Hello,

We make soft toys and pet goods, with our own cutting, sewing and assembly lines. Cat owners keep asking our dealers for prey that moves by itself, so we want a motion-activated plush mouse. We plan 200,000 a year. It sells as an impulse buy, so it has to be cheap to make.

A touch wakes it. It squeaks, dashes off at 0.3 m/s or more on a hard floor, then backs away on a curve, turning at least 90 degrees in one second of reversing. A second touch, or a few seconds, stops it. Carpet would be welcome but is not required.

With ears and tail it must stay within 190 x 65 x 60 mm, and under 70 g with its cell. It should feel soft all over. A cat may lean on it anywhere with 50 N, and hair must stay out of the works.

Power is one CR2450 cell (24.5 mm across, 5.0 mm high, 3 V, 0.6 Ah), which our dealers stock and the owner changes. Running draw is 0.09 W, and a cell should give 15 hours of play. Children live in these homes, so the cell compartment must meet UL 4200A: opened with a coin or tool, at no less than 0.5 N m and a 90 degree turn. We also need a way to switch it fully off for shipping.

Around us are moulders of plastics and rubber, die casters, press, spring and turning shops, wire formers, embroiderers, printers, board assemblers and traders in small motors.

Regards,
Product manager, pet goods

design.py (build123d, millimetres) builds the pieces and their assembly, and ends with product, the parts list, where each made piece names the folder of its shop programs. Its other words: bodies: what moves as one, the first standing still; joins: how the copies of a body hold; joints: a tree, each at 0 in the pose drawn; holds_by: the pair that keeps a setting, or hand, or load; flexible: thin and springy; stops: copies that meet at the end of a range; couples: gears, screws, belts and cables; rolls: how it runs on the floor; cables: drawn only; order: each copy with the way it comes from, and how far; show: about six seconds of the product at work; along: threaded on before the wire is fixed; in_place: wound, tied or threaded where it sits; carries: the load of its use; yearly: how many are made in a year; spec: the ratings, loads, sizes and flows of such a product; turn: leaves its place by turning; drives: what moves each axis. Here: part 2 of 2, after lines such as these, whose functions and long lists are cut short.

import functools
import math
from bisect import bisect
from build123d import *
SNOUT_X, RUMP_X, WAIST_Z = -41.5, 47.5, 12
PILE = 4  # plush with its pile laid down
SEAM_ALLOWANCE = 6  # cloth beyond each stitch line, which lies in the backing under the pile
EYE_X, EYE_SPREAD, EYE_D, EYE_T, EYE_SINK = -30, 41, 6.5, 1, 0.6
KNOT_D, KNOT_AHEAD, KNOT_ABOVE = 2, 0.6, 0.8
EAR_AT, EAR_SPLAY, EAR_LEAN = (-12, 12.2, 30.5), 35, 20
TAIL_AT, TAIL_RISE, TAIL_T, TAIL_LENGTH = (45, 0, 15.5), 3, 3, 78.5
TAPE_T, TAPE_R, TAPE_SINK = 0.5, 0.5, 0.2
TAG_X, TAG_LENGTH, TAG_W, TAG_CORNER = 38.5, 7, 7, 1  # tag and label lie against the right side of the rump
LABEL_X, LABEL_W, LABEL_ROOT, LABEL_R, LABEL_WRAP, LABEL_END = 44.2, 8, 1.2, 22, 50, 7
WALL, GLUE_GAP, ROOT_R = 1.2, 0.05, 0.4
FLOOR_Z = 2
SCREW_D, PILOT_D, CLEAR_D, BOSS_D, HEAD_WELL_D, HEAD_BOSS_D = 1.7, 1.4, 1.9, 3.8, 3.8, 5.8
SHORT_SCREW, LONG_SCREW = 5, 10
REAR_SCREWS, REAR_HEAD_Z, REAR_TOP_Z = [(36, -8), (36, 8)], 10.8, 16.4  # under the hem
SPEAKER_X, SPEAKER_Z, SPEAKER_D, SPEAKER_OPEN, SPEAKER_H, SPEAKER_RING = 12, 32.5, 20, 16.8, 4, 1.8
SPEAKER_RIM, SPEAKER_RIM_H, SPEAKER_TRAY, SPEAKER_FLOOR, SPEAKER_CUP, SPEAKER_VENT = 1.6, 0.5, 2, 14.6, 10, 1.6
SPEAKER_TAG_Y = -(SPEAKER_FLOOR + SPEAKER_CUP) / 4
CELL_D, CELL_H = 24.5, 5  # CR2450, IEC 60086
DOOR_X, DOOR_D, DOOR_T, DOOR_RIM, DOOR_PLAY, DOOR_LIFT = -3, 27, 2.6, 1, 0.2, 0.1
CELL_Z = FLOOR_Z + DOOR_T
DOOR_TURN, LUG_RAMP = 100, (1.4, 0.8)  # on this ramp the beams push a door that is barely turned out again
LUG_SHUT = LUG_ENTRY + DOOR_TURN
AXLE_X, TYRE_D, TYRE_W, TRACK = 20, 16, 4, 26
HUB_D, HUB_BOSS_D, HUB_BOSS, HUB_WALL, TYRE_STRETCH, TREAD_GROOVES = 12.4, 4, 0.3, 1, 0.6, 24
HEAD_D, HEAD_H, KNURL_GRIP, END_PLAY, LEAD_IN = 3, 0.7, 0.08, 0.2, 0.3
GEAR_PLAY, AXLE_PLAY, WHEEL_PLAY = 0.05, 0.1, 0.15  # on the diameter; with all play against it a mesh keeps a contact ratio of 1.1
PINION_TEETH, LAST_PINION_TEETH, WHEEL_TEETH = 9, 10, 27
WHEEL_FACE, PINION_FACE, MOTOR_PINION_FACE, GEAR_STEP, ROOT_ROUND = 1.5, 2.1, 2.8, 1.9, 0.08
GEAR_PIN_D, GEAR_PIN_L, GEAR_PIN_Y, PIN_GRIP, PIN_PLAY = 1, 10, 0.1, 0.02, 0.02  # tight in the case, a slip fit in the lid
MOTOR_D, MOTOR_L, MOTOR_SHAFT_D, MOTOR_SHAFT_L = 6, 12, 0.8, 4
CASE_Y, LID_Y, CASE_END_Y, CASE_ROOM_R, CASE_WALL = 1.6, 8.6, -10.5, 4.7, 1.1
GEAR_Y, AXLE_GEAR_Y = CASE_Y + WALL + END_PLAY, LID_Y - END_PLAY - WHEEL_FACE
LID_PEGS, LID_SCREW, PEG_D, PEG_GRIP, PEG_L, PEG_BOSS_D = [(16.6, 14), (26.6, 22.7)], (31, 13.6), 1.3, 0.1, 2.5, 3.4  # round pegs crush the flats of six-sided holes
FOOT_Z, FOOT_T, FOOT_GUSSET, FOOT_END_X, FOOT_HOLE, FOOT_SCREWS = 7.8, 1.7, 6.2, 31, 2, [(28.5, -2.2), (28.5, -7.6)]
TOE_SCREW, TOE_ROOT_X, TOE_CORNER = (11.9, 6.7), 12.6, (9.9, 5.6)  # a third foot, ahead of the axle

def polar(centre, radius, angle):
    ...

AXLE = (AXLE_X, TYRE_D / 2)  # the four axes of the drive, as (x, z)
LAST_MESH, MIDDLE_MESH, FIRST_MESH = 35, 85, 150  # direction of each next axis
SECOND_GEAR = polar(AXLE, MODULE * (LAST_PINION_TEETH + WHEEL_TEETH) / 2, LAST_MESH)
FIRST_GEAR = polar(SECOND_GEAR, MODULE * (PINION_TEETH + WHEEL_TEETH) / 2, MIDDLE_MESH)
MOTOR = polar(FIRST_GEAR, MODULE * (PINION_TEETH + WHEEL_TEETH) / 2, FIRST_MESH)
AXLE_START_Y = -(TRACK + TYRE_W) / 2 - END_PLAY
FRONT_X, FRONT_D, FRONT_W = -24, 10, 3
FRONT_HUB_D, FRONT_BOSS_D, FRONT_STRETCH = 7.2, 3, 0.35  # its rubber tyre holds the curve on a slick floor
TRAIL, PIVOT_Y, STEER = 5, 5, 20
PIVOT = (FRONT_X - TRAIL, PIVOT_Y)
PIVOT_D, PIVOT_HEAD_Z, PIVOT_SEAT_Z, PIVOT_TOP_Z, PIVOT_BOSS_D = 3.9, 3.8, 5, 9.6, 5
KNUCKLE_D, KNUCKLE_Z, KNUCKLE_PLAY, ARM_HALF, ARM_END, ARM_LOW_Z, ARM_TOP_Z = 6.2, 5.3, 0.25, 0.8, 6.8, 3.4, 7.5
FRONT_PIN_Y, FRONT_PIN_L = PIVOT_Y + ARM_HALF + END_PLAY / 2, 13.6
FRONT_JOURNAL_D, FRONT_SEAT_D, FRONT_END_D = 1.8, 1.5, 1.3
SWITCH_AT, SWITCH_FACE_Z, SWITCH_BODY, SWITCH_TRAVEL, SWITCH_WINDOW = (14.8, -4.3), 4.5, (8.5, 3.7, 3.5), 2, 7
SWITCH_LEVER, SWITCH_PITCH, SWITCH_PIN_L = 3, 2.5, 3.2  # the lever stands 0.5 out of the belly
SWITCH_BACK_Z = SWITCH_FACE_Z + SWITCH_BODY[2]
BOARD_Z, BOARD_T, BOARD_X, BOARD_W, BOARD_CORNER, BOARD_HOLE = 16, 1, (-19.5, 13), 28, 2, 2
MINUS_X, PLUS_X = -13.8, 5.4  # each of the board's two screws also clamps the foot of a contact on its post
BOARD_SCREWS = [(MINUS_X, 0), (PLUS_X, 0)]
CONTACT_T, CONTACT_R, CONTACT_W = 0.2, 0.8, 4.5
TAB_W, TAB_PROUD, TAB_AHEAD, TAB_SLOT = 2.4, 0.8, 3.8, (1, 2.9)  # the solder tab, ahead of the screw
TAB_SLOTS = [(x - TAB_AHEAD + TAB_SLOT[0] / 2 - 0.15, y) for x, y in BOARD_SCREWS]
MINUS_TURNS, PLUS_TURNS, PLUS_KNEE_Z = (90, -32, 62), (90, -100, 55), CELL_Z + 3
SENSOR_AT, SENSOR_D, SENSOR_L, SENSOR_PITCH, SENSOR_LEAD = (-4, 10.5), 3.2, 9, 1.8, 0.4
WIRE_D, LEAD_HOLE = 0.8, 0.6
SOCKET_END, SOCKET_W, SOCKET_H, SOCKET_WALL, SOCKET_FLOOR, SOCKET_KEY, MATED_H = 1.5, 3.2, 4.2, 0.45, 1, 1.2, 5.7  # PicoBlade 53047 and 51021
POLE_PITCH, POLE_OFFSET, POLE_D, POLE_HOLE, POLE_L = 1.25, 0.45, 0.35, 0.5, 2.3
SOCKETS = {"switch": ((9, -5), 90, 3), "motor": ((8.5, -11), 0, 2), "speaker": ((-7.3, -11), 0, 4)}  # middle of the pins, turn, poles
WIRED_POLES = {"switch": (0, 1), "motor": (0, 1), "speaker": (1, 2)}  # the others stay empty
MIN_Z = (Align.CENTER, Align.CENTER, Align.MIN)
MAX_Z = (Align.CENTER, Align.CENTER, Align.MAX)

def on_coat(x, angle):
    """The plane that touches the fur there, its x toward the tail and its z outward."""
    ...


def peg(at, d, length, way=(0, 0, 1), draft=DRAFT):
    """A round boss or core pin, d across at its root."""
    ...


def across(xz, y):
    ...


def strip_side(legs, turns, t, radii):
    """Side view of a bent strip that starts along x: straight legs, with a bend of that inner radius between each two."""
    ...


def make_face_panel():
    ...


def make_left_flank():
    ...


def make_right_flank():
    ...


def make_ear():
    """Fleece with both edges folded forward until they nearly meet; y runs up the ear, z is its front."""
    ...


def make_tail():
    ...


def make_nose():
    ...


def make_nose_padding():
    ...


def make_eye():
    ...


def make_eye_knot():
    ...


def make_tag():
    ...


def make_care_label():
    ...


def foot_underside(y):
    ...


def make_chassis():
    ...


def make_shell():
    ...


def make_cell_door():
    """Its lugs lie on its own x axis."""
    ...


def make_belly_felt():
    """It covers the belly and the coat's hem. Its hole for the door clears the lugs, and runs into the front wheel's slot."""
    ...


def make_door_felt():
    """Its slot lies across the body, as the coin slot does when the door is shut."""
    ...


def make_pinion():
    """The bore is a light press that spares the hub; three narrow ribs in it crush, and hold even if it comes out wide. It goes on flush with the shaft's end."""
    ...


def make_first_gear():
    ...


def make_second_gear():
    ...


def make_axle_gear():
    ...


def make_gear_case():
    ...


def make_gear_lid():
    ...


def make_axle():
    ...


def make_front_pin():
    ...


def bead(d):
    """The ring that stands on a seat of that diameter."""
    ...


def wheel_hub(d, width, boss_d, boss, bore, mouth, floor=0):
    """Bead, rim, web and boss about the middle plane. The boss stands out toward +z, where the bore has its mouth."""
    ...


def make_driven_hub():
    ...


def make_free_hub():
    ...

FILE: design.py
def make_front_wheel():
    mouth = (FRONT_JOURNAL_D - FRONT_SEAT_D + KNURL_GRIP) / 2  # it seats on the pin's shoulder
    return wheel_hub(FRONT_HUB_D, FRONT_W, FRONT_BOSS_D, END_PLAY, FRONT_SEAT_D - KNURL_GRIP, mouth)


def tyre_ring(d, width, bore):
    with BuildPart() as ring:
        Cylinder(d / 2, width)
        fillet(ring.edges().filter_by(GeomType.CIRCLE), 0.6)
        Hole(bore / 2)
        add(bead(bore), mode=Mode.SUBTRACT)
    return ring.part


def make_tyre():
    with BuildPart() as tyre:
        add(tyre_ring(TYRE_D, TYRE_W, HUB_D - TYRE_STRETCH))
        with PolarLocations(TYRE_D / 2, TREAD_GROOVES, 180 / TREAD_GROOVES):
            Cylinder(0.35, TYRE_W, mode=Mode.SUBTRACT)  # tread
    return tyre.part


def make_front_tyre():
    return tyre_ring(FRONT_D, FRONT_W, FRONT_HUB_D - FRONT_STRETCH)


def make_knuckle():
    """Its origin is the pivot's axis on the floor. It swings on the greased post, and the front pin turns in its cross bore."""
    cheek = PIVOT_Y - FRONT_W / 2 - 2 * END_PLAY
    with BuildPart() as knuckle:
        with BuildSketch(Plane.XY.offset(KNUCKLE_Z)):
            with Locations((0, ARM_HALF)):
                Rectangle(ARM_END, cheek + ARM_HALF - 0.6, align=(Align.MIN, Align.MAX))
        extrude(amount=ARM_TOP_Z - KNUCKLE_Z)
        with Locations((TRAIL, (ARM_HALF - cheek) / 2, ARM_LOW_Z)):
            Box(2 * (ARM_END - TRAIL), cheek + ARM_HALF, ARM_TOP_Z - ARM_LOW_Z, align=MIN_Z)
        with Locations((0, 0, KNUCKLE_Z)):
            Cylinder(KNUCKLE_D / 2, PIVOT_TOP_Z - KNUCKLE_Z - 0.05, align=MIN_Z)
            Cylinder((PIVOT_D + KNUCKLE_PLAY) / 2, PIVOT_TOP_Z, align=MIN_Z, mode=Mode.SUBTRACT)
        add(peg((0, 0, KNUCKLE_Z), PIVOT_D + KNUCKLE_PLAY + 0.4, 0.3, draft=45), mode=Mode.SUBTRACT)  # lead-in
        add(peg((TRAIL, -cheek, FRONT_D / 2), FRONT_JOURNAL_D + WHEEL_PLAY, cheek + ARM_HALF, (0, 1, 0), 0), mode=Mode.SUBTRACT)
    return knuckle.part


# ---------------------------------------------------------------- electrics
def poles(socket):
    """Where the pins of a socket stand on the board."""
    at, turn, count = SOCKETS[socket]
    return [polar(at, (k - (count - 1) / 2) * POLE_PITCH, turn) for k in range(count)]


def make_board():
    with BuildPart() as board:
        with BuildSketch():
            with Locations((sum(BOARD_X) / 2, 0)):
                RectangleRounded(BOARD_X[1] - BOARD_X[0], BOARD_W, BOARD_CORNER)
            with Locations(*BOARD_SCREWS):
                Circle(BOARD_HOLE / 2, mode=Mode.SUBTRACT)
            with Locations(*TAB_SLOTS):
                SlotOverall(TAB_SLOT[1], TAB_SLOT[0], rotation=90, mode=Mode.SUBTRACT)
            with Locations(*[pole for socket in SOCKETS for pole in poles(socket)]):
                Circle(POLE_HOLE / 2, mode=Mode.SUBTRACT)
            with Locations(SENSOR_AT), GridLocations(0, SENSOR_PITCH, 1, 2):
                Circle(LEAD_HOLE / 2, mode=Mode.SUBTRACT)
        extrude(amount=BOARD_T)
    return board.part


def contact_side(legs, turns):
    return strip_side(legs, turns, CONTACT_T, [CONTACT_R] * len(turns))


def knee(legs, turns):
    """Centre of a contact's last bend, which touches the cell: down from the tip of its solder tab, and astern of it."""
    return contact_side(legs, turns).edges().filter_by(GeomType.CIRCLE).sort_by(Axis.X)[-1].arc_center


TAB_TOP, TAB_LEG, KNEE_R = BOARD_Z + BOARD_T + TAB_PROUD, BOARD_T + TAB_PROUD - CONTACT_R, CONTACT_R + CONTACT_T
MINUS_LEGS, PLUS_LEGS = [TAB_LEG, 5.2, 10, 1.5], [TAB_LEG, 7, 7, 1.7]  # tab, foot, leaf and lead-in, which are then fitted to the cell
MINUS_LEGS[2] += (TAB_TOP - CELL_Z - CELL_H - KNEE_R - knee(MINUS_LEGS, MINUS_TURNS).X) / math.cos(math.radians(sum(MINUS_TURNS[:2])))
PLUS_LEGS[2] += (TAB_TOP - PLUS_KNEE_Z - knee(PLUS_LEGS, PLUS_TURNS).X) / math.cos(math.radians(sum(PLUS_TURNS[:2])))
PLUS_LEGS[1] += DOOR_X + CELL_D / 2 + KNEE_R - (PLUS_X - TAB_AHEAD) - knee(PLUS_LEGS, PLUS_TURNS).Y
TAB_SHOULDER = 0.4  # along the foot


def contact(legs, turns):
    """A leaf whose foot lies flat under the board, where the screw clamps it on its post; the solder on its tab carries only current."""
    with BuildPart() as leaf:
        with BuildSketch(Plane.XZ):
            add(contact_side(legs, turns))
        extrude(amount=CONTACT_W / 2, both=True)
        with Locations(*[(0, side * (TAB_W / 2 + 1), 0) for side in (-1, 1)]):
            Box(2 * (TAB_LEG + KNEE_R + 0.1), 2, 2 * (KNEE_R + TAB_SHOULDER), mode=Mode.SUBTRACT)
        add(peg((TAB_LEG, 0, TAB_AHEAD), BOARD_HOLE, KNEE_R + 0.1, (1, 0, 0), 0), mode=Mode.SUBTRACT)
    return leaf.part


def make_minus_contact():
    return contact(MINUS_LEGS, MINUS_TURNS)


def make_plus_contact():
    return contact(PLUS_LEGS, PLUS_TURNS)  # it bears on the middle of the can's side, which is the plus pole


# ---------------------------------------------------------------- bought parts
def make_motor_can():
    with BuildPart() as can:
        Cylinder(MOTOR_D / 2, MOTOR_L, align=MAX_Z)
        fillet(can.edges().group_by(Axis.Z)[-1], 0.4)
        Cylinder(1.1, 0.5, align=MIN_Z)
        with Locations((0, 0, -MOTOR_L)):
            Cylinder(MOTOR_D / 2 - 0.5, 0.8, mode=Mode.SUBTRACT)
        with Locations((0, 0, 0.5)):
            Hole(MOTOR_SHAFT_D / 2 + 0.03, MOTOR_L - 1.5)
    return can.part


def make_motor_shaft():
    with BuildPart() as shaft:
        with Locations((0, 0, MOTOR_SHAFT_L)):
            Cylinder(MOTOR_SHAFT_D / 2, MOTOR_SHAFT_L + MOTOR_L - 3, align=MAX_Z)
        chamfer(shaft.edges().group_by(Axis.Z)[-1], 0.1)
    return shaft.part


def make_gear_pin():
    with BuildPart() as pin:
        Cylinder(GEAR_PIN_D / 2, GEAR_PIN_L, align=MIN_Z)
        chamfer(pin.edges().filter_by(GeomType.CIRCLE), 0.12)
    return pin.part


def make_cell():
    with BuildPart() as cell:
        Cylinder(CELL_D / 2, CELL_H - 0.3, align=MIN_Z)  # the can is plus
        fillet(cell.edges().filter_by(GeomType.CIRCLE), 0.4)
        Cylinder(CELL_D / 2 - 1.5, CELL_H, align=MIN_Z)
    return cell.part


def make_speaker_basket():
    a, b, g = SPEAKER_D / 2 - SPEAKER_RIM - 0.8, SPEAKER_FLOOR / 2, -SPEAKER_RIM_H
    with BuildPart() as basket:
        with BuildSketch(Plane.XZ):  # 0.5 mm sheet, pressed to a tray with a flat rim
            with BuildLine():
                Polyline((0, -SPEAKER_TRAY), (b, -SPEAKER_TRAY), (a, g), (SPEAKER_D / 2, g), (SPEAKER_D / 2, g - 0.5), (a + 0.5, g - 0.5),
                         (b + 0.4, -SPEAKER_TRAY - 0.5), (0, -SPEAKER_TRAY - 0.5), close=True)
            make_face()
        revolve(axis=Axis.Z)
        with PolarLocations((SPEAKER_CUP + SPEAKER_FLOOR) / 4, 6):
            Cylinder(SPEAKER_VENT / 2, 100, mode=Mode.SUBTRACT)
        with Locations((0, 0, -SPEAKER_H)):
            Cylinder(SPEAKER_CUP / 2, SPEAKER_H - SPEAKER_TRAY, align=MIN_Z)  # the magnet in its cup
        fillet(basket.edges().group_by(Axis.Z)[0], 0.5)
    return basket.part


def make_speaker_cone():
    a, g, c = SPEAKER_D / 2 - SPEAKER_RIM, -SPEAKER_RIM_H, SPEAKER_CUP * 0.36
    roll, low = 0.07 * SPEAKER_D, -SPEAKER_TRAY + 0.6
    with BuildPart() as cone:
        with BuildSketch(Plane.XZ):  # rim, roll, cone and dome
            with BuildLine():
                for up in (0, 0.25):
                    Line((a - 0.02, g + up), (a - 0.8, g + up))
                    ThreePointArc((a - 0.8, g + up), (a - 0.8 - roll / 2, g + up + 0.1 * roll), (a - 0.8 - roll, g + up))
                    Line((a - 0.8 - roll, g + up), (c, low + up))
                    ThreePointArc((c, low + up), (c / 2, low + up + 0.19 * c), (0, low + up + 0.25 * c))
                Line((a - 0.02, g), (a - 0.02, g + 0.25))
                Line((0, low + 0.25 * c), (0, low + 0.25 * c + 0.25))
            make_face()
        revolve(axis=Axis.Z)
    return cone.part


def make_speaker_gasket():
    with BuildPart() as gasket:
        Cylinder(SPEAKER_D / 2, SPEAKER_RIM_H, align=MAX_Z)
        Cylinder(SPEAKER_D / 2 - SPEAKER_RIM, SPEAKER_RIM_H, align=MAX_Z, mode=Mode.SUBTRACT)
    return gasket.part


def make_speaker_terminals():
    wide = (SPEAKER_FLOOR - SPEAKER_CUP) / 2 - 0.6
    with BuildPart() as terminals:
        with Locations((0, SPEAKER_TAG_Y, -SPEAKER_TRAY - 0.5)):
            Box(SPEAKER_CUP * 0.38, wide, 0.6, align=MAX_Z)
        with Locations(*[(side * SPEAKER_CUP * 0.1, SPEAKER_TAG_Y, -SPEAKER_TRAY - 1.1) for side in (-1, 1)]):
            Cylinder(min(wide, SPEAKER_CUP * 0.2) * 0.4, 0.2, align=MAX_Z)  # solder
    return terminals.part


def make_switch_body():
    long, wide, high = SWITCH_BODY
    with BuildPart() as body:
        Box(long - 0.4, wide - 0.4, high, align=MIN_Z)
        with Locations((0, 0, 0.8)):
            Box(long, wide, high - 0.8, align=MIN_Z)
        with Locations((0, 0, high)):
            Box(2.2 + SWITCH_TRAVEL, 1.7, 2, mode=Mode.SUBTRACT)
        with GridLocations(SWITCH_PITCH, 0, 3, 1):
            Box(0.6, 0.4, SWITCH_PIN_L, align=MAX_Z)
    return body.part


def make_switch_lever():
    with BuildPart() as lever:
        with Locations((-SWITCH_TRAVEL / 2, 0, SWITCH_BODY[2] - 0.95)):
            Box(2, 1.5, SWITCH_LEVER + 0.95, align=MIN_Z)
    return lever.part


def socket_length(count):
    return (count - 1) * POLE_PITCH + 2 * SOCKET_END


def plug_nose(count):
    """What enters the socket: a block with a key on one side."""
    with BuildPart(mode=Mode.PRIVATE) as nose:
        with BuildSketch(Plane.XY.offset(SOCKET_FLOOR)):
            with Locations((0, POLE_OFFSET)):
                Rectangle(socket_length(count) - 2 * SOCKET_WALL, SOCKET_W - 2 * SOCKET_WALL)
                Rectangle(SOCKET_KEY, SOCKET_W / 2, align=(Align.CENTER, Align.MIN))
            with GridLocations(POLE_PITCH, 0, count, 1):
                Circle(POLE_D / 2, mode=Mode.SUBTRACT)
        extrude(amount=SOCKET_H - SOCKET_FLOOR)
    return nose.part


def header(count):
    with BuildPart() as socket:
        with Locations((0, POLE_OFFSET)):
            Box(socket_length(count), SOCKET_W, SOCKET_H, align=MIN_Z)
        add(plug_nose(count), mode=Mode.SUBTRACT)
        with GridLocations(POLE_PITCH, 0, count, 1):
            Cylinder(POLE_D / 2, POLE_L, align=MAX_Z)
    return socket.part


def crimp_plug(count):
    with BuildPart() as plug:
        add(plug_nose(count))
        chamfer(plug.faces().sort_by(Axis.Z)[0].outer_wire().edges(), 0.2)
        with Locations((0, POLE_OFFSET, SOCKET_H)):
            Box(socket_length(count), SOCKET_W, MATED_H - SOCKET_H, align=MIN_Z)
    return plug.part


def make_socket_2p():
    return header(2)


def make_socket_3p():
    return header(3)


def make_socket_4p():
    return header(4)


def make_plug_2p():
    return crimp_plug(2)


def make_plug_3p():
    return crimp_plug(3)


def make_plug_4p():
    return crimp_plug(4)


def make_vibration_switch():
    """It lies on the board along -x, with both leads bent down at the origin."""
    with BuildPart() as sensor:
        add(peg((-1.2, 0, SENSOR_D / 2), SENSOR_D, SENSOR_L, (-1, 0, 0), 0))
        chamfer(sensor.edges().sort_by(Axis.X)[0], 0.4)
        for y in (-SENSOR_PITCH / 2, SENSOR_PITCH / 2):
            with BuildLine() as lead:
                FilletPolyline((-1.3, y, SENSOR_D / 2), (0, y, SENSOR_D / 2), (0, y, -BOARD_T - 0.8), radius=0.7)
            with BuildSketch(Plane((-1.3, y, SENSOR_D / 2), z_dir=(1, 0, 0))):
                Circle(SENSOR_LEAD / 2)
            sweep(path=lead.line)
    return sensor.part


def tapping_screw(length):
    with BuildPart() as screw:
        with BuildSketch(Plane.XZ):
            Polygon((0, -length), (0.15, -length), (SCREW_D / 2, 1.36 - length), (SCREW_D / 2, 0), (1.6, 0), (1.6, 0.8), (1.1, 1.4), (0, 1.4), align=None)
        revolve(axis=Axis.Z)
        with Locations((0, 0, 1.4)):
            for turn in (0, 90):
                Box(1.8, 0.4, 1.6, rotation=(0, 0, turn), mode=Mode.SUBTRACT)
    return screw.part


def make_screw():
    return tapping_screw(SHORT_SCREW)


def make_shell_screw():
    return tapping_screw(LONG_SCREW)


# ---------------------------------------------------------------- places
def on_axis(xz, y, turn=0):
    """A round piece's place on an axis across the body, its z toward the right flank."""
    return Location(across(xz, y), (-90, 0, 0)) * Rot(0, 0, turn)


def meshed(turn, teeth, direction, next_teeth):
    """How far the next gear, which lies in that direction, is turned so that its gaps take this one's teeth."""
    return 180 - direction + 180 / next_teeth - (turn + direction) * teeth / next_teeth


def ear_place(side):
    x, y, z = EAR_AT
    return Location((x, side * y, z)) * Rot(-side * EAR_SPLAY, 0, 0) * Rot(0, EAR_LEAN, 0) * Plane((0, 0, 0), x_dir=(0, -1, 0), z_dir=(-1, 0, 0)).location


def eye_place(side):
    return on_coat(EYE_X, 90 - side * EYE_SPREAD).location * Pos(0, 0, -EYE_SINK)

def in_back_seam(x):
    return on_coat(x, 90).location * Rot(0, 0, 90) * Pos(-SEAM_ALLOWANCE - TAPE_R - TAPE_T / 2, 0, -PILE)


def socket_place(socket):
    at, turn, _ = SOCKETS[socket]
    return Location((*at, BOARD_Z + BOARD_T), (0, 0, turn))


SECOND_TURN = meshed(0, WHEEL_TEETH, LAST_MESH, LAST_PINION_TEETH)
FIRST_TURN = meshed(SECOND_TURN, WHEEL_TEETH, MIDDLE_MESH, PINION_TEETH)
MOTOR_TURN = meshed(FIRST_TURN, WHEEL_TEETH, FIRST_MESH, PINION_TEETH)
FRONT = (FRONT_X, FRONT_D / 2)
FLIP = Rot(180, 0, 0)

if __name__ == "__main__":
    screw, shell_screw, tyre, gear_pin = make_screw(), make_shell_screw(), make_tyre(), make_gear_pin()
    ear, eye, knot = make_ear(), make_eye(), make_eye_knot()
    nose_place = Location((SNOUT_X - 0.1, 0, WAIST_Z), (0, -90, 0))
    speaker_place = Location((SPEAKER_X, 0, SPEAKER_Z), (0, 0, -90))
    switch_place = Location((*SWITCH_AT, SWITCH_BACK_Z)) * Rot(0, 0, 90) * FLIP
    assembly = Compound(children=[
        Location() * make_chassis(),  # Chassis-1
        Location() * make_shell(),  # Shell-1
        Location((DOOR_X, 0, FLOOR_Z), (0, 0, LUG_SHUT)) * make_cell_door(),  # Cell door-1
        Location((DOOR_X, 0, CELL_Z)) * make_cell(),  # Cell-1
        Location() * make_gear_case(),  # Gear case-1
        Location() * make_gear_lid(),  # Gear lid-1
        on_axis(MOTOR, CASE_Y) * make_motor_can(),  # Motor can-1
        on_axis(MOTOR, CASE_Y) * make_motor_shaft(),  # Motor shaft-1
        on_axis(MOTOR, CASE_Y + MOTOR_SHAFT_L - MOTOR_PINION_FACE, MOTOR_TURN) * make_pinion(),  # Pinion-1
        on_axis(FIRST_GEAR, GEAR_Y, FIRST_TURN) * make_first_gear(),  # First gear-1
        on_axis(SECOND_GEAR, GEAR_Y + GEAR_STEP, SECOND_TURN) * make_second_gear(),  # Second gear-1
        on_axis(AXLE, AXLE_GEAR_Y + WHEEL_FACE) * FLIP * make_axle_gear(),  # Axle gear-1
        *[on_axis(at, GEAR_PIN_Y) * gear_pin for at in (FIRST_GEAR, SECOND_GEAR)],  # Gear pin
        on_axis(AXLE, AXLE_START_Y) * make_axle(),  # Axle-1
        on_axis(AXLE, TRACK / 2) * FLIP * make_driven_hub(),  # Driven hub-1
        on_axis(AXLE, -TRACK / 2) * make_free_hub(),  # Free hub-1
        *[on_axis(AXLE, side * TRACK / 2) * tyre for side in (1, -1)],  # Tyre
        Location((*PIVOT, 0)) * make_knuckle(),  # Knuckle-1
        on_axis(FRONT, 0) * make_front_wheel(),  # Front wheel-1
        on_axis(FRONT, 0) * make_front_tyre(),  # Front tyre-1
        on_axis(FRONT, FRONT_PIN_Y) * FLIP * make_front_pin(),  # Front pin-1
        Location((0, 0, BOARD_Z)) * make_board(),  # Board-1
        Location((MINUS_X - TAB_AHEAD, 0, TAB_TOP), (0, 90, 0)) * make_minus_contact(),  # Minus contact-1
        Location((PLUS_X - TAB_AHEAD, 0, TAB_TOP), (0, 90, 0)) * make_plus_contact(),  # Plus contact-1
        Location((*SENSOR_AT, BOARD_Z + BOARD_T)) * make_vibration_switch(),  # Vibration switch-1
        socket_place("motor") * make_socket_2p(),  # Socket 2P-1
        socket_place("switch") * make_socket_3p(),  # Socket 3P-1
        socket_place("speaker") * make_socket_4p(),  # Socket 4P-1
        socket_place("motor") * make_plug_2p(),  # Plug 2P-1
        socket_place("switch") * make_plug_3p(),  # Plug 3P-1
        socket_place("speaker") * make_plug_4p(),  # Plug 4P-1
        switch_place * make_switch_body(),  # Switch body-1
        switch_place * make_switch_lever(),  # Switch lever-1
        speaker_place * make_speaker_basket(),  # Speaker basket-1
        speaker_place * make_speaker_cone(),  # Speaker cone-1
        speaker_place * make_speaker_gasket(),  # Speaker gasket-1
        speaker_place * make_speaker_terminals(),  # Speaker terminals-1
        *[Location((x, y, FOOT_Z + FOOT_T - (foot_underside(y) - FOOT_Z))) * screw for x, y in (*FOOT_SCREWS, TOE_SCREW)],  # Screw
        *[Location((x, y, BOARD_Z + BOARD_T)) * screw for x, y in BOARD_SCREWS],  # Screw
        on_axis(LID_SCREW, LID_Y + WALL) * screw,  # Screw-6
        *[Location((x, y, REAR_HEAD_Z)) * FLIP * shell_screw for x, y in REAR_SCREWS],  # Shell screw
        Location((*PIVOT, PIVOT_HEAD_Z)) * FLIP * shell_screw,  # Shell screw-3
        Location() * make_face_panel(),  # Face panel-1
        Location() * make_left_flank(),  # Left flank-1
        Location() * make_right_flank(),  # Right flank-1
        *[ear_place(side) * ear for side in (-1, 1)],  # Ear
        *[eye_place(side) * eye for side in (-1, 1)],  # Eye
        *[eye_place(side) * Pos(-KNOT_AHEAD, -side * KNOT_ABOVE, EYE_T) * knot for side in (-1, 1)],  # Eye knot
        nose_place * make_nose(),  # Nose-1
        nose_place * make_nose_padding(),  # Nose padding-1
        Location(TAIL_AT, (90, 0, TAIL_RISE)) * Pos(0, 0, -TAIL_T / 2) * make_tail(),  # Tail-1
        in_back_seam(TAG_X) * make_tag(),  # Tag-1
        in_back_seam(LABEL_X) * make_care_label(),  # Care label-1
        Location() * make_belly_felt(),  # Belly felt-1
        Location((DOOR_X, 0, FLOOR_Z)) * make_door_felt(),  # Door felt-1
    ])


def made(name, material, finish, **more):
    return {name: {"folder": name.lower().replace(" ", "_"), "material": material, "finish": finish, **more}}


def wire(colour, *way):
    return {"d": WIRE_D, "finish": f"{colour} plastic", "through": [["body", list(at), list(heading)] for at, heading in way]}


def at_plug(socket, k):
    return (*poles(socket)[WIRED_POLES[socket][k]], BOARD_Z + BOARD_T + MATED_H), UP


UP, DOWN, LEFT, RIGHT, AHEAD, ASTERN = (0, 0, 1), (0, 0, -1), (0, -1, 0), (0, 1, 0), (-1, 0, 0), (1, 0, 0)
TAN, BROWN, PALE = "#c39a5b fabric", "#6b4723 fabric", "#dfe0d6 plastic"
MOTOR_NAME = "coreless motor 6 x 12, shaft 0.8, 3 V, 40 ohm winding, 25 mA at 10000 rpm"  # a stock size, wound to order for a coin cell
SWITCH_NAME = "slide switch SPDT, 8.5 x 3.7, 2 mm travel, lever 3"
SPEAKER_NAME = "small loudspeaker 20 x 4, 32 ohm, 0.25 W"
POLE_COUNTS = sorted(count for _, _, count in SOCKETS.values())
SOCKET_COPIES, PLUG_COPIES = ([f"{part} {n}P-1" for n in POLE_COUNTS] for part in ("Socket", "Plug"))
PIN_TOP = SWITCH_BACK_Z + SWITCH_PIN_L
MOTOR_BACK = CASE_Y - MOTOR_L + 0.4

product = {
    "name": "Motion-activated plush mouse cat toy",
    "yearly": 200000,
    "pieces": {
        **made("Chassis", "ABS", PALE),
        **made("Shell", "ABS", PALE),
        **made("Cell door", "ABS", PALE),
        **made("Gear case", "acetal (POM)", "white plastic"),
        **made("Gear lid", "acetal (POM)", "white plastic"),
        **made("Pinion", "acetal (POM)", "white plastic"),
        **made("First gear", "PA6", "#efe8d0 plastic"),
        **made("Second gear", "acetal (POM)", "white plastic"),
        **made("Axle gear", "PA6", "#efe8d0 plastic"),
        **made("Axle", "bolt steel 23MnB4", "nickel"),
        **made("Front pin", "bolt steel 23MnB4", "nickel"),
        **made("Driven hub", "acetal (POM)", "white plastic"),
        **made("Free hub", "acetal (POM)", "white plastic"),
        **made("Tyre", "silicone", "#f0ecd8 rubber"),
        **made("Knuckle", "acetal (POM)", "white plastic"),
        **made("Front wheel", "PA6", "#efe8d0 plastic"),
        **made("Front tyre", "silicone", "#f0ecd8 rubber"),
        **made("Board", "FR4", "green"),
        **made("Minus contact", "spring steel", "nickel", flexible=True),
        **made("Plus contact", "spring steel", "nickel", flexible=True),
        **made("Face panel", "fabric", TAN),
        **made("Left flank", "fabric", TAN),
        **made("Right flank", "fabric", TAN),
        **made("Ear", "fabric", BROWN),
        **made("Nose", "fabric", BROWN),
        **made("Tail", "fabric", BROWN),
        **made("Eye", "felt", "#0c0c0c fabric"),
        **made("Belly felt", "felt", TAN),
        **made("Door felt", "felt", TAN),
        **made("Tag", "fabric", "#b81f35 fabric"),
        **made("Care label", "fabric", "#ececec fabric"),
        "Eye knot": {"bought": "white polyester embroidery thread, one French knot", "material": "thread", "finish": "#f4f0e6 fabric", "grams": 0.005},
        "Nose padding": {"bought": "polyester fibre fill", "material": "felt", "finish": "white fabric", "grams": 0.01},
        "Motor can": {"bought": MOTOR_NAME, "material": "steel, nickel plated", "finish": "nickel", "grams": 1.33},
        "Motor shaft": {"bought": MOTOR_NAME, "material": "stainless steel", "finish": "steel", "grams": 0.07},
        "Gear pin": {"bought": f"ISO2338 {GEAR_PIN_D}x{GEAR_PIN_L}"},
        "Cell": {"bought": "lithium coin cell CR2450, 3 V, 0.6 Ah", "material": "nickel steel can with filling", "finish": "steel", "grams": 6},
        "Speaker basket": {"bought": SPEAKER_NAME, "material": "zinc steel", "finish": "zinc steel", "grams": 2.4},
        "Speaker cone": {"bought": SPEAKER_NAME, "material": "paper or polyester film", "finish": "black", "grams": 0.08, "flexible": True},
        "Speaker gasket": {"bought": SPEAKER_NAME, "material": "grey board", "finish": "grey", "grams": 0.04},
        "Speaker terminals": {"bought": SPEAKER_NAME, "material": "epoxy board with solder pads", "finish": "green", "grams": 0.01},
        "Switch body": {"bought": SWITCH_NAME, "material": "zinc steel", "finish": "blackened steel", "grams": 0.24},
        "Switch lever": {"bought": SWITCH_NAME, "material": "pom", "finish": "black plastic", "grams": 0.04},
        **{f"Socket {n}P": {"bought": f"keyed header PicoBlade 53047-0{n}10, {n} poles, 1.25 pitch, 1 A", "material": "PA66 with tinned pins",
                            "finish": "#efe8d0 plastic", "grams": round(0.01 + 0.02 * n, 2)} for n in POLE_COUNTS},
        **{f"Plug {n}P": {"bought": f"keyed crimp plug PicoBlade 51021-0{n}00, {n} poles, 1.25 pitch, 1 A", "material": "PBT with tinned contacts",
                          "finish": "white plastic", "grams": round(0.03 + 0.01 * n, 2)} for n in POLE_COUNTS},
        "Vibration switch": {"bought": "spring vibration sensor switch 3.2 x 9, 12 V 20 mA", "material": "brass", "finish": "silver", "grams": 0.2},
        "Screw": {"bought": f"TAPPING {SCREW_D}x{SHORT_SCREW}"},
        "Shell screw": {"bought": f"TAPPING {SCREW_D}x{LONG_SCREW}"},
    },
    "bodies": {
        "body": ["Chassis-1"],
        "axle": ["Axle-1", "Axle gear-1", "Driven hub-1", "Tyre-1"],
        "free wheel": ["Free hub-1", "Tyre-2"],
        "second gear": ["Second gear-1"],
        "first gear": ["First gear-1"],
        "rotor": ["Motor shaft-1", "Pinion-1"],
        "knuckle": ["Knuckle-1"],
        "front wheel": ["Front wheel-1", "Front tyre-1", "Front pin-1"],
        "switch lever": ["Switch lever-1"],
    },
    "joins": [
        ["Pinion-1", "Motor shaft-1", "press"], ["Motor can-1", "Gear case-1", "press"],
        ["Axle gear-1", "Axle-1", "press"], ["Driven hub-1", "Axle-1", "press"], ["Front wheel-1", "Front pin-1", "press"],
        ["Tyre-1", "Driven hub-1", "press"], ["Tyre-2", "Free hub-1", "press"], ["Front tyre-1", "Front wheel-1", "press"],  # stretched 5 % over the hub's bead
        ["Gear pin-1", "Gear case-1", "press"], ["Gear pin-2", "Gear case-1", "press"],
        ["Gear lid-1", "Gear case-1", "press"],  # its pegs locate it without play, and the screw keeps it shut
        *[[piece, "Board-1", "solder"] for piece in ("Minus contact-1", "Plus contact-1", "Vibration switch-1", *SOCKET_COPIES)],
        *[[plug, socket, "press"] for plug, socket in zip(PLUG_COPIES, SOCKET_COPIES)],  # friction lock
        ["Speaker gasket-1", "Shell-1", "glue"],
        ["Belly felt-1", "Chassis-1", "glue"], ["Door felt-1", "Cell door-1", "glue"],
        ["Cell door-1", "Chassis-1", "snap"],  # at the end of its 100 degree turn the beams' teeth snap into the notches of its rim
        *[[panel, "Chassis-1", "glue"] for panel in ("Face panel-1", "Left flank-1", "Right flank-1")],
        *[["Face panel-1", piece, "sew"] for piece in ("Left flank-1", "Right flank-1", "Ear-1", "Ear-2", "Eye-1", "Eye-2", "Nose-1")],
        *[["Right flank-1", piece, "sew"] for piece in ("Left flank-1", "Ear-2", "Tail-1", "Tag-1", "Care label-1")],
        ["Left flank-1", "Ear-1", "sew"], ["Left flank-1", "Tail-1", "sew"], ["Eye knot-1", "Eye-1", "sew"], ["Eye knot-2", "Eye-2", "sew"],
    ],
    "joints": [
        {"name": "drive axle", "type": "hinge", "on": "body", "moves": "axle", "at": across(AXLE, 0), "axis": LEFT},
        {"name": "second gear", "type": "hinge", "on": "body", "moves": "second gear", "at": across(SECOND_GEAR, GEAR_Y + 2 * GEAR_STEP), "axis": LEFT},
        {"name": "first gear", "type": "hinge", "on": "body", "moves": "first gear", "at": across(FIRST_GEAR, GEAR_Y + GEAR_STEP), "axis": LEFT},
        {"name": "motor", "type": "hinge", "on": "body", "moves": "rotor", "at": across(MOTOR, CASE_Y), "axis": LEFT},
        {"name": "free wheel", "type": "hinge", "on": "body", "moves": "free wheel", "at": across(AXLE, -TRACK / 2), "axis": LEFT},
        {"name": "steering", "type": "hinge", "on": "body", "moves": "knuckle", "at": (*PIVOT, ARM_TOP_Z), "axis": DOWN, "range": [0, STEER], "holds_by": "load"},
        {"name": "front wheel", "type": "hinge", "on": "knuckle", "moves": "front wheel", "at": across(FRONT, 0), "axis": LEFT},
        {"name": "power switch", "type": "slide", "on": "body", "moves": "switch lever", "at": (*SWITCH_AT, SWITCH_FACE_Z), "axis": RIGHT, "range": [0, SWITCH_TRAVEL]},
    ],
    "stops": [{"joint": "steering", "at": at, "between": ["Front pin-1", "Chassis-1"]} for at in (0, STEER)],
    "couples": [
        {"follows": "second gear", "drive": "drive axle", "ratio": -WHEEL_TEETH / LAST_PINION_TEETH, "between": ["Second gear-1", "Axle gear-1"]},
        {"follows": "first gear", "drive": "second gear", "ratio": -WHEEL_TEETH / PINION_TEETH, "between": ["First gear-1", "Second gear-1"]},
        {"follows": "motor", "drive": "first gear", "ratio": -WHEEL_TEETH / PINION_TEETH, "between": ["Pinion-1", "First gear-1"]},
    ],
    # 1.8 mN m/A x 24.3 x 0.73, after the motor's own 5 mA: 0.63 mN m at 25 mA, 1.43 mN m stalled on a fresh cell (50 mA).
    # Rolling on a hard floor takes 0.2 mN m and 11 mA, at 10,000 rpm or more down to a cell of 2.9 V and 25 ohm.
    "drives": [{"joint": "drive axle", "by": ["Motor can-1", "Motor shaft-1"], "rated": 0.00063, "peak": 0.00143, "speed": 2470}],
    "rolls": {"along": AHEAD, "wheels": [["drive axle", "Tyre-1"], ["free wheel", "Tyre-2"], ["front wheel", "Front tyre-1"]], "driven_by": "drive axle"},
    # Source: the CR2450, 3 V. Its own 15 ohm limits a short, so there is no fuse; put in upside down, it meets both contacts with its can.
    # Cell can - plus contact - board - three-pole plug - slide switch and back; cell pole - minus contact - board. The switch cuts everything.
    # Motor rail VM, behind diode D2, 2.8 V: 11 mA rolling, 25 mA in a soft start, 12 mA more for a squeak. D4 clamps it at 5.6 V when the toy is pushed.
    # Logic rail VCC, behind diode D3 and held up by C5: 0.5 mA awake, under 10 uA asleep. It stays above 1.8 V down to a cell of 2.8 V and 30 ohm.
    # Play takes 18 mA on average, in runs of seconds with rests between: 270 mAh in 15 h, or 45 % of the cell's low-drain rating.
    # Motor: H-bridge U2, two-pole plug, red and blue leads. Speaker: transistor Q1, four-pole plug, yellow pair. Vibration switch: on the board, at U1's wake input.
    "cables": [  # each pair is soldered to its part and crimped to its plug beforehand; the speaker's loop lets the shell lie beside the chassis
        *[wire(colour, at_plug("switch", k), ((12, y, 26.5), ASTERN), ((SWITCH_AT[0] - 0.4, y, 21), DOWN), ((SWITCH_AT[0], y, PIN_TOP - 0.5), DOWN))
          for k, (colour, y) in enumerate((("red", SWITCH_AT[1] - SWITCH_PITCH), ("orange", SWITCH_AT[1])))],
        *[wire(colour, at_plug("motor", k), ((12, -13.2 + 1.2 * k, 26 - 0.6 * k), ASTERN), ((18.3 - 1.6 * k, -14.8 + 2 * k, 19.6 + 0.4 * k), (1, 0, -0.5)),
               ((MOTOR[0] + side * 1.2, MOTOR_BACK, MOTOR[1]), RIGHT)) for k, (colour, side) in enumerate((("red", 1), ("blue", -1)))],
        *[wire("yellow", at_plug("speaker", k), ((-11, -8 + k, 26 + k / 2), (-1, 1, 0)), ((-17 + k, 2, 23.5), RIGHT), ((-9, 11 - k, 24), ASTERN), ((-3 - k, 5, 26), LEFT),
               ((SPEAKER_X + SPEAKER_TAG_Y, side, SPEAKER_Z - SPEAKER_TRAY - 1.3), ASTERN)) for k, side in enumerate((1, -1))],
    ],
    "order": [
        {"group": "motor", "steps": [{"put": ["Motor can-1", "Motor shaft-1"]}, {"put": ["Pinion-1"], "from": RIGHT, "travel": 6}]},
        {"group": "free wheel", "steps": [{"put": ["Free hub-1"]}, {"put": ["Tyre-2"], "from": LEFT, "travel": 8}]},
        {"group": "driven wheel", "steps": [{"put": ["Driven hub-1"]}, {"put": ["Tyre-1"], "from": RIGHT, "travel": 8}]},
        {"group": "front wheel", "steps": [{"put": ["Front wheel-1"]}, {"put": ["Front tyre-1"], "from": LEFT, "travel": 8}]},
        {"group": "axle", "steps": [{"put": ["Axle-1"]}, {"put": ["@free wheel"], "from": RIGHT, "travel": 35}]},
        {"group": "drive", "steps": [
            {"put": ["Gear case-1"]},
            {"put": ["@motor"], "from": LEFT, "travel": 20},
            {"put": ["Gear pin-1", "Gear pin-2"], "from": RIGHT, "travel": 12},
            {"put": ["@axle"], "from": LEFT, "travel": 30},
            *[{"put": [piece], "from": RIGHT, "travel": 15} for piece in ("First gear-1", "Second gear-1", "Axle gear-1", "Gear lid-1", "Screw-6", "@driven wheel")]]},
        {"group": "steering", "steps": [{"put": ["Knuckle-1"]}, {"put": ["Front pin-1"], "from": RIGHT, "travel": 16}, {"put": ["@front wheel"], "from": LEFT, "travel": 12}]},
        {"group": "board", "steps": [
            {"put": ["Board-1"]},
            {"put": ["Minus contact-1", "Plus contact-1"], "from": DOWN, "travel": 5},
            {"put": ["Vibration switch-1", *SOCKET_COPIES], "from": UP, "travel": 5}]},
        {"group": "shell", "steps": [{"put": ["Shell-1"]}, {"put": [f"Speaker {part}-1" for part in ("basket", "cone", "gasket", "terminals")], "from": DOWN, "travel": 26}]},
        {"group": "coat", "steps": [
            {"put": ["Face panel-1"]},
            {"put": ["Eye-1", "Eye-2"], "from": AHEAD, "travel": 20},
            {"put": ["Eye knot-1", "Eye knot-2"], "in_place": "tied"},
            {"put": ["Nose padding-1"], "from": AHEAD, "travel": 8},
            {"put": ["Nose-1"], "from": AHEAD, "travel": 10},
            {"put": ["Right flank-1"], "from": RIGHT, "travel": 35},
            {"put": ["Ear-1", "Ear-2"], "from": UP, "travel": 20},
            *[{"put": [piece], "from": ASTERN, "travel": 20} for piece in ("Tag-1", "Care label-1", "Tail-1")],
            {"put": ["Left flank-1"], "from": LEFT, "travel": 35}]},
        {"group": "door", "steps": [{"put": ["Cell door-1"]}, {"put": ["Door felt-1"], "from": DOWN, "travel": 8}]},
        {"put": ["Chassis-1"]},
        {"put": ["Switch body-1", "Switch lever-1"], "from": UP, "travel": 15},
        {"put": ["@drive"], "from": UP, "travel": 20},
        {"put": ["Screw-1", "Screw-2", "Screw-3"], "from": UP, "travel": 25},
        {"put": ["@steering"], "from": UP, "travel": 18},
        {"put": ["@board"], "from": UP, "travel": 22},
        {"put": ["Screw-4", "Screw-5"], "from": UP, "travel": 15},
        {"put": PLUG_COPIES, "from": UP, "travel": 6},
        {"put": ["@shell"], "from": UP, "travel": 25},
        {"put": ["Shell screw-1", "Shell screw-2", "Shell screw-3"], "from": DOWN, "travel": 18},
        {"put": ["@coat"], "from": UP, "travel": 45},  # its hem is stretched over the housing's waist, and the tail's root tucked into its slot
        {"put": ["Belly felt-1"], "from": DOWN, "travel": 12},
        {"put": ["Cell-1"], "from": DOWN, "travel": 12},
        {"put": ["@door"], "turn": {"at": (DOOR_X, 0, FLOOR_Z), "axis": UP, "angle": -DOOR_TURN}, "from": DOWN, "travel": 8},
    ],
    "show": [
        {"move": {"power switch": SWITCH_TRAVEL}, "seconds": 0.3},
        {"move": {"power switch": 0}, "seconds": 0.3},
        {"move": {"drive axle": 900}, "seconds": 1},
        {"move": {"steering": STEER, "drive axle": 720}, "seconds": 0.4},
        {"move": {"drive axle": 180}, "seconds": 1},
        {"move": {"steering": 0, "drive axle": 360}, "seconds": 0.4},
        {"move": {"drive axle": 1080}, "seconds": 1},
        {"move": {"steering": STEER, "drive axle": 900}, "seconds": 0.4},
        {"move": {"drive axle": 0}, "seconds": 1.4},
    ],
    "carries": [{"on": ["Shell-1"], "newtons": 50}],  # a cat's paw
    "spec": {"size": [170, 56, 51], "grams": 59, "volts": 3, "watts": 0.09, "run_hours": 15},
}
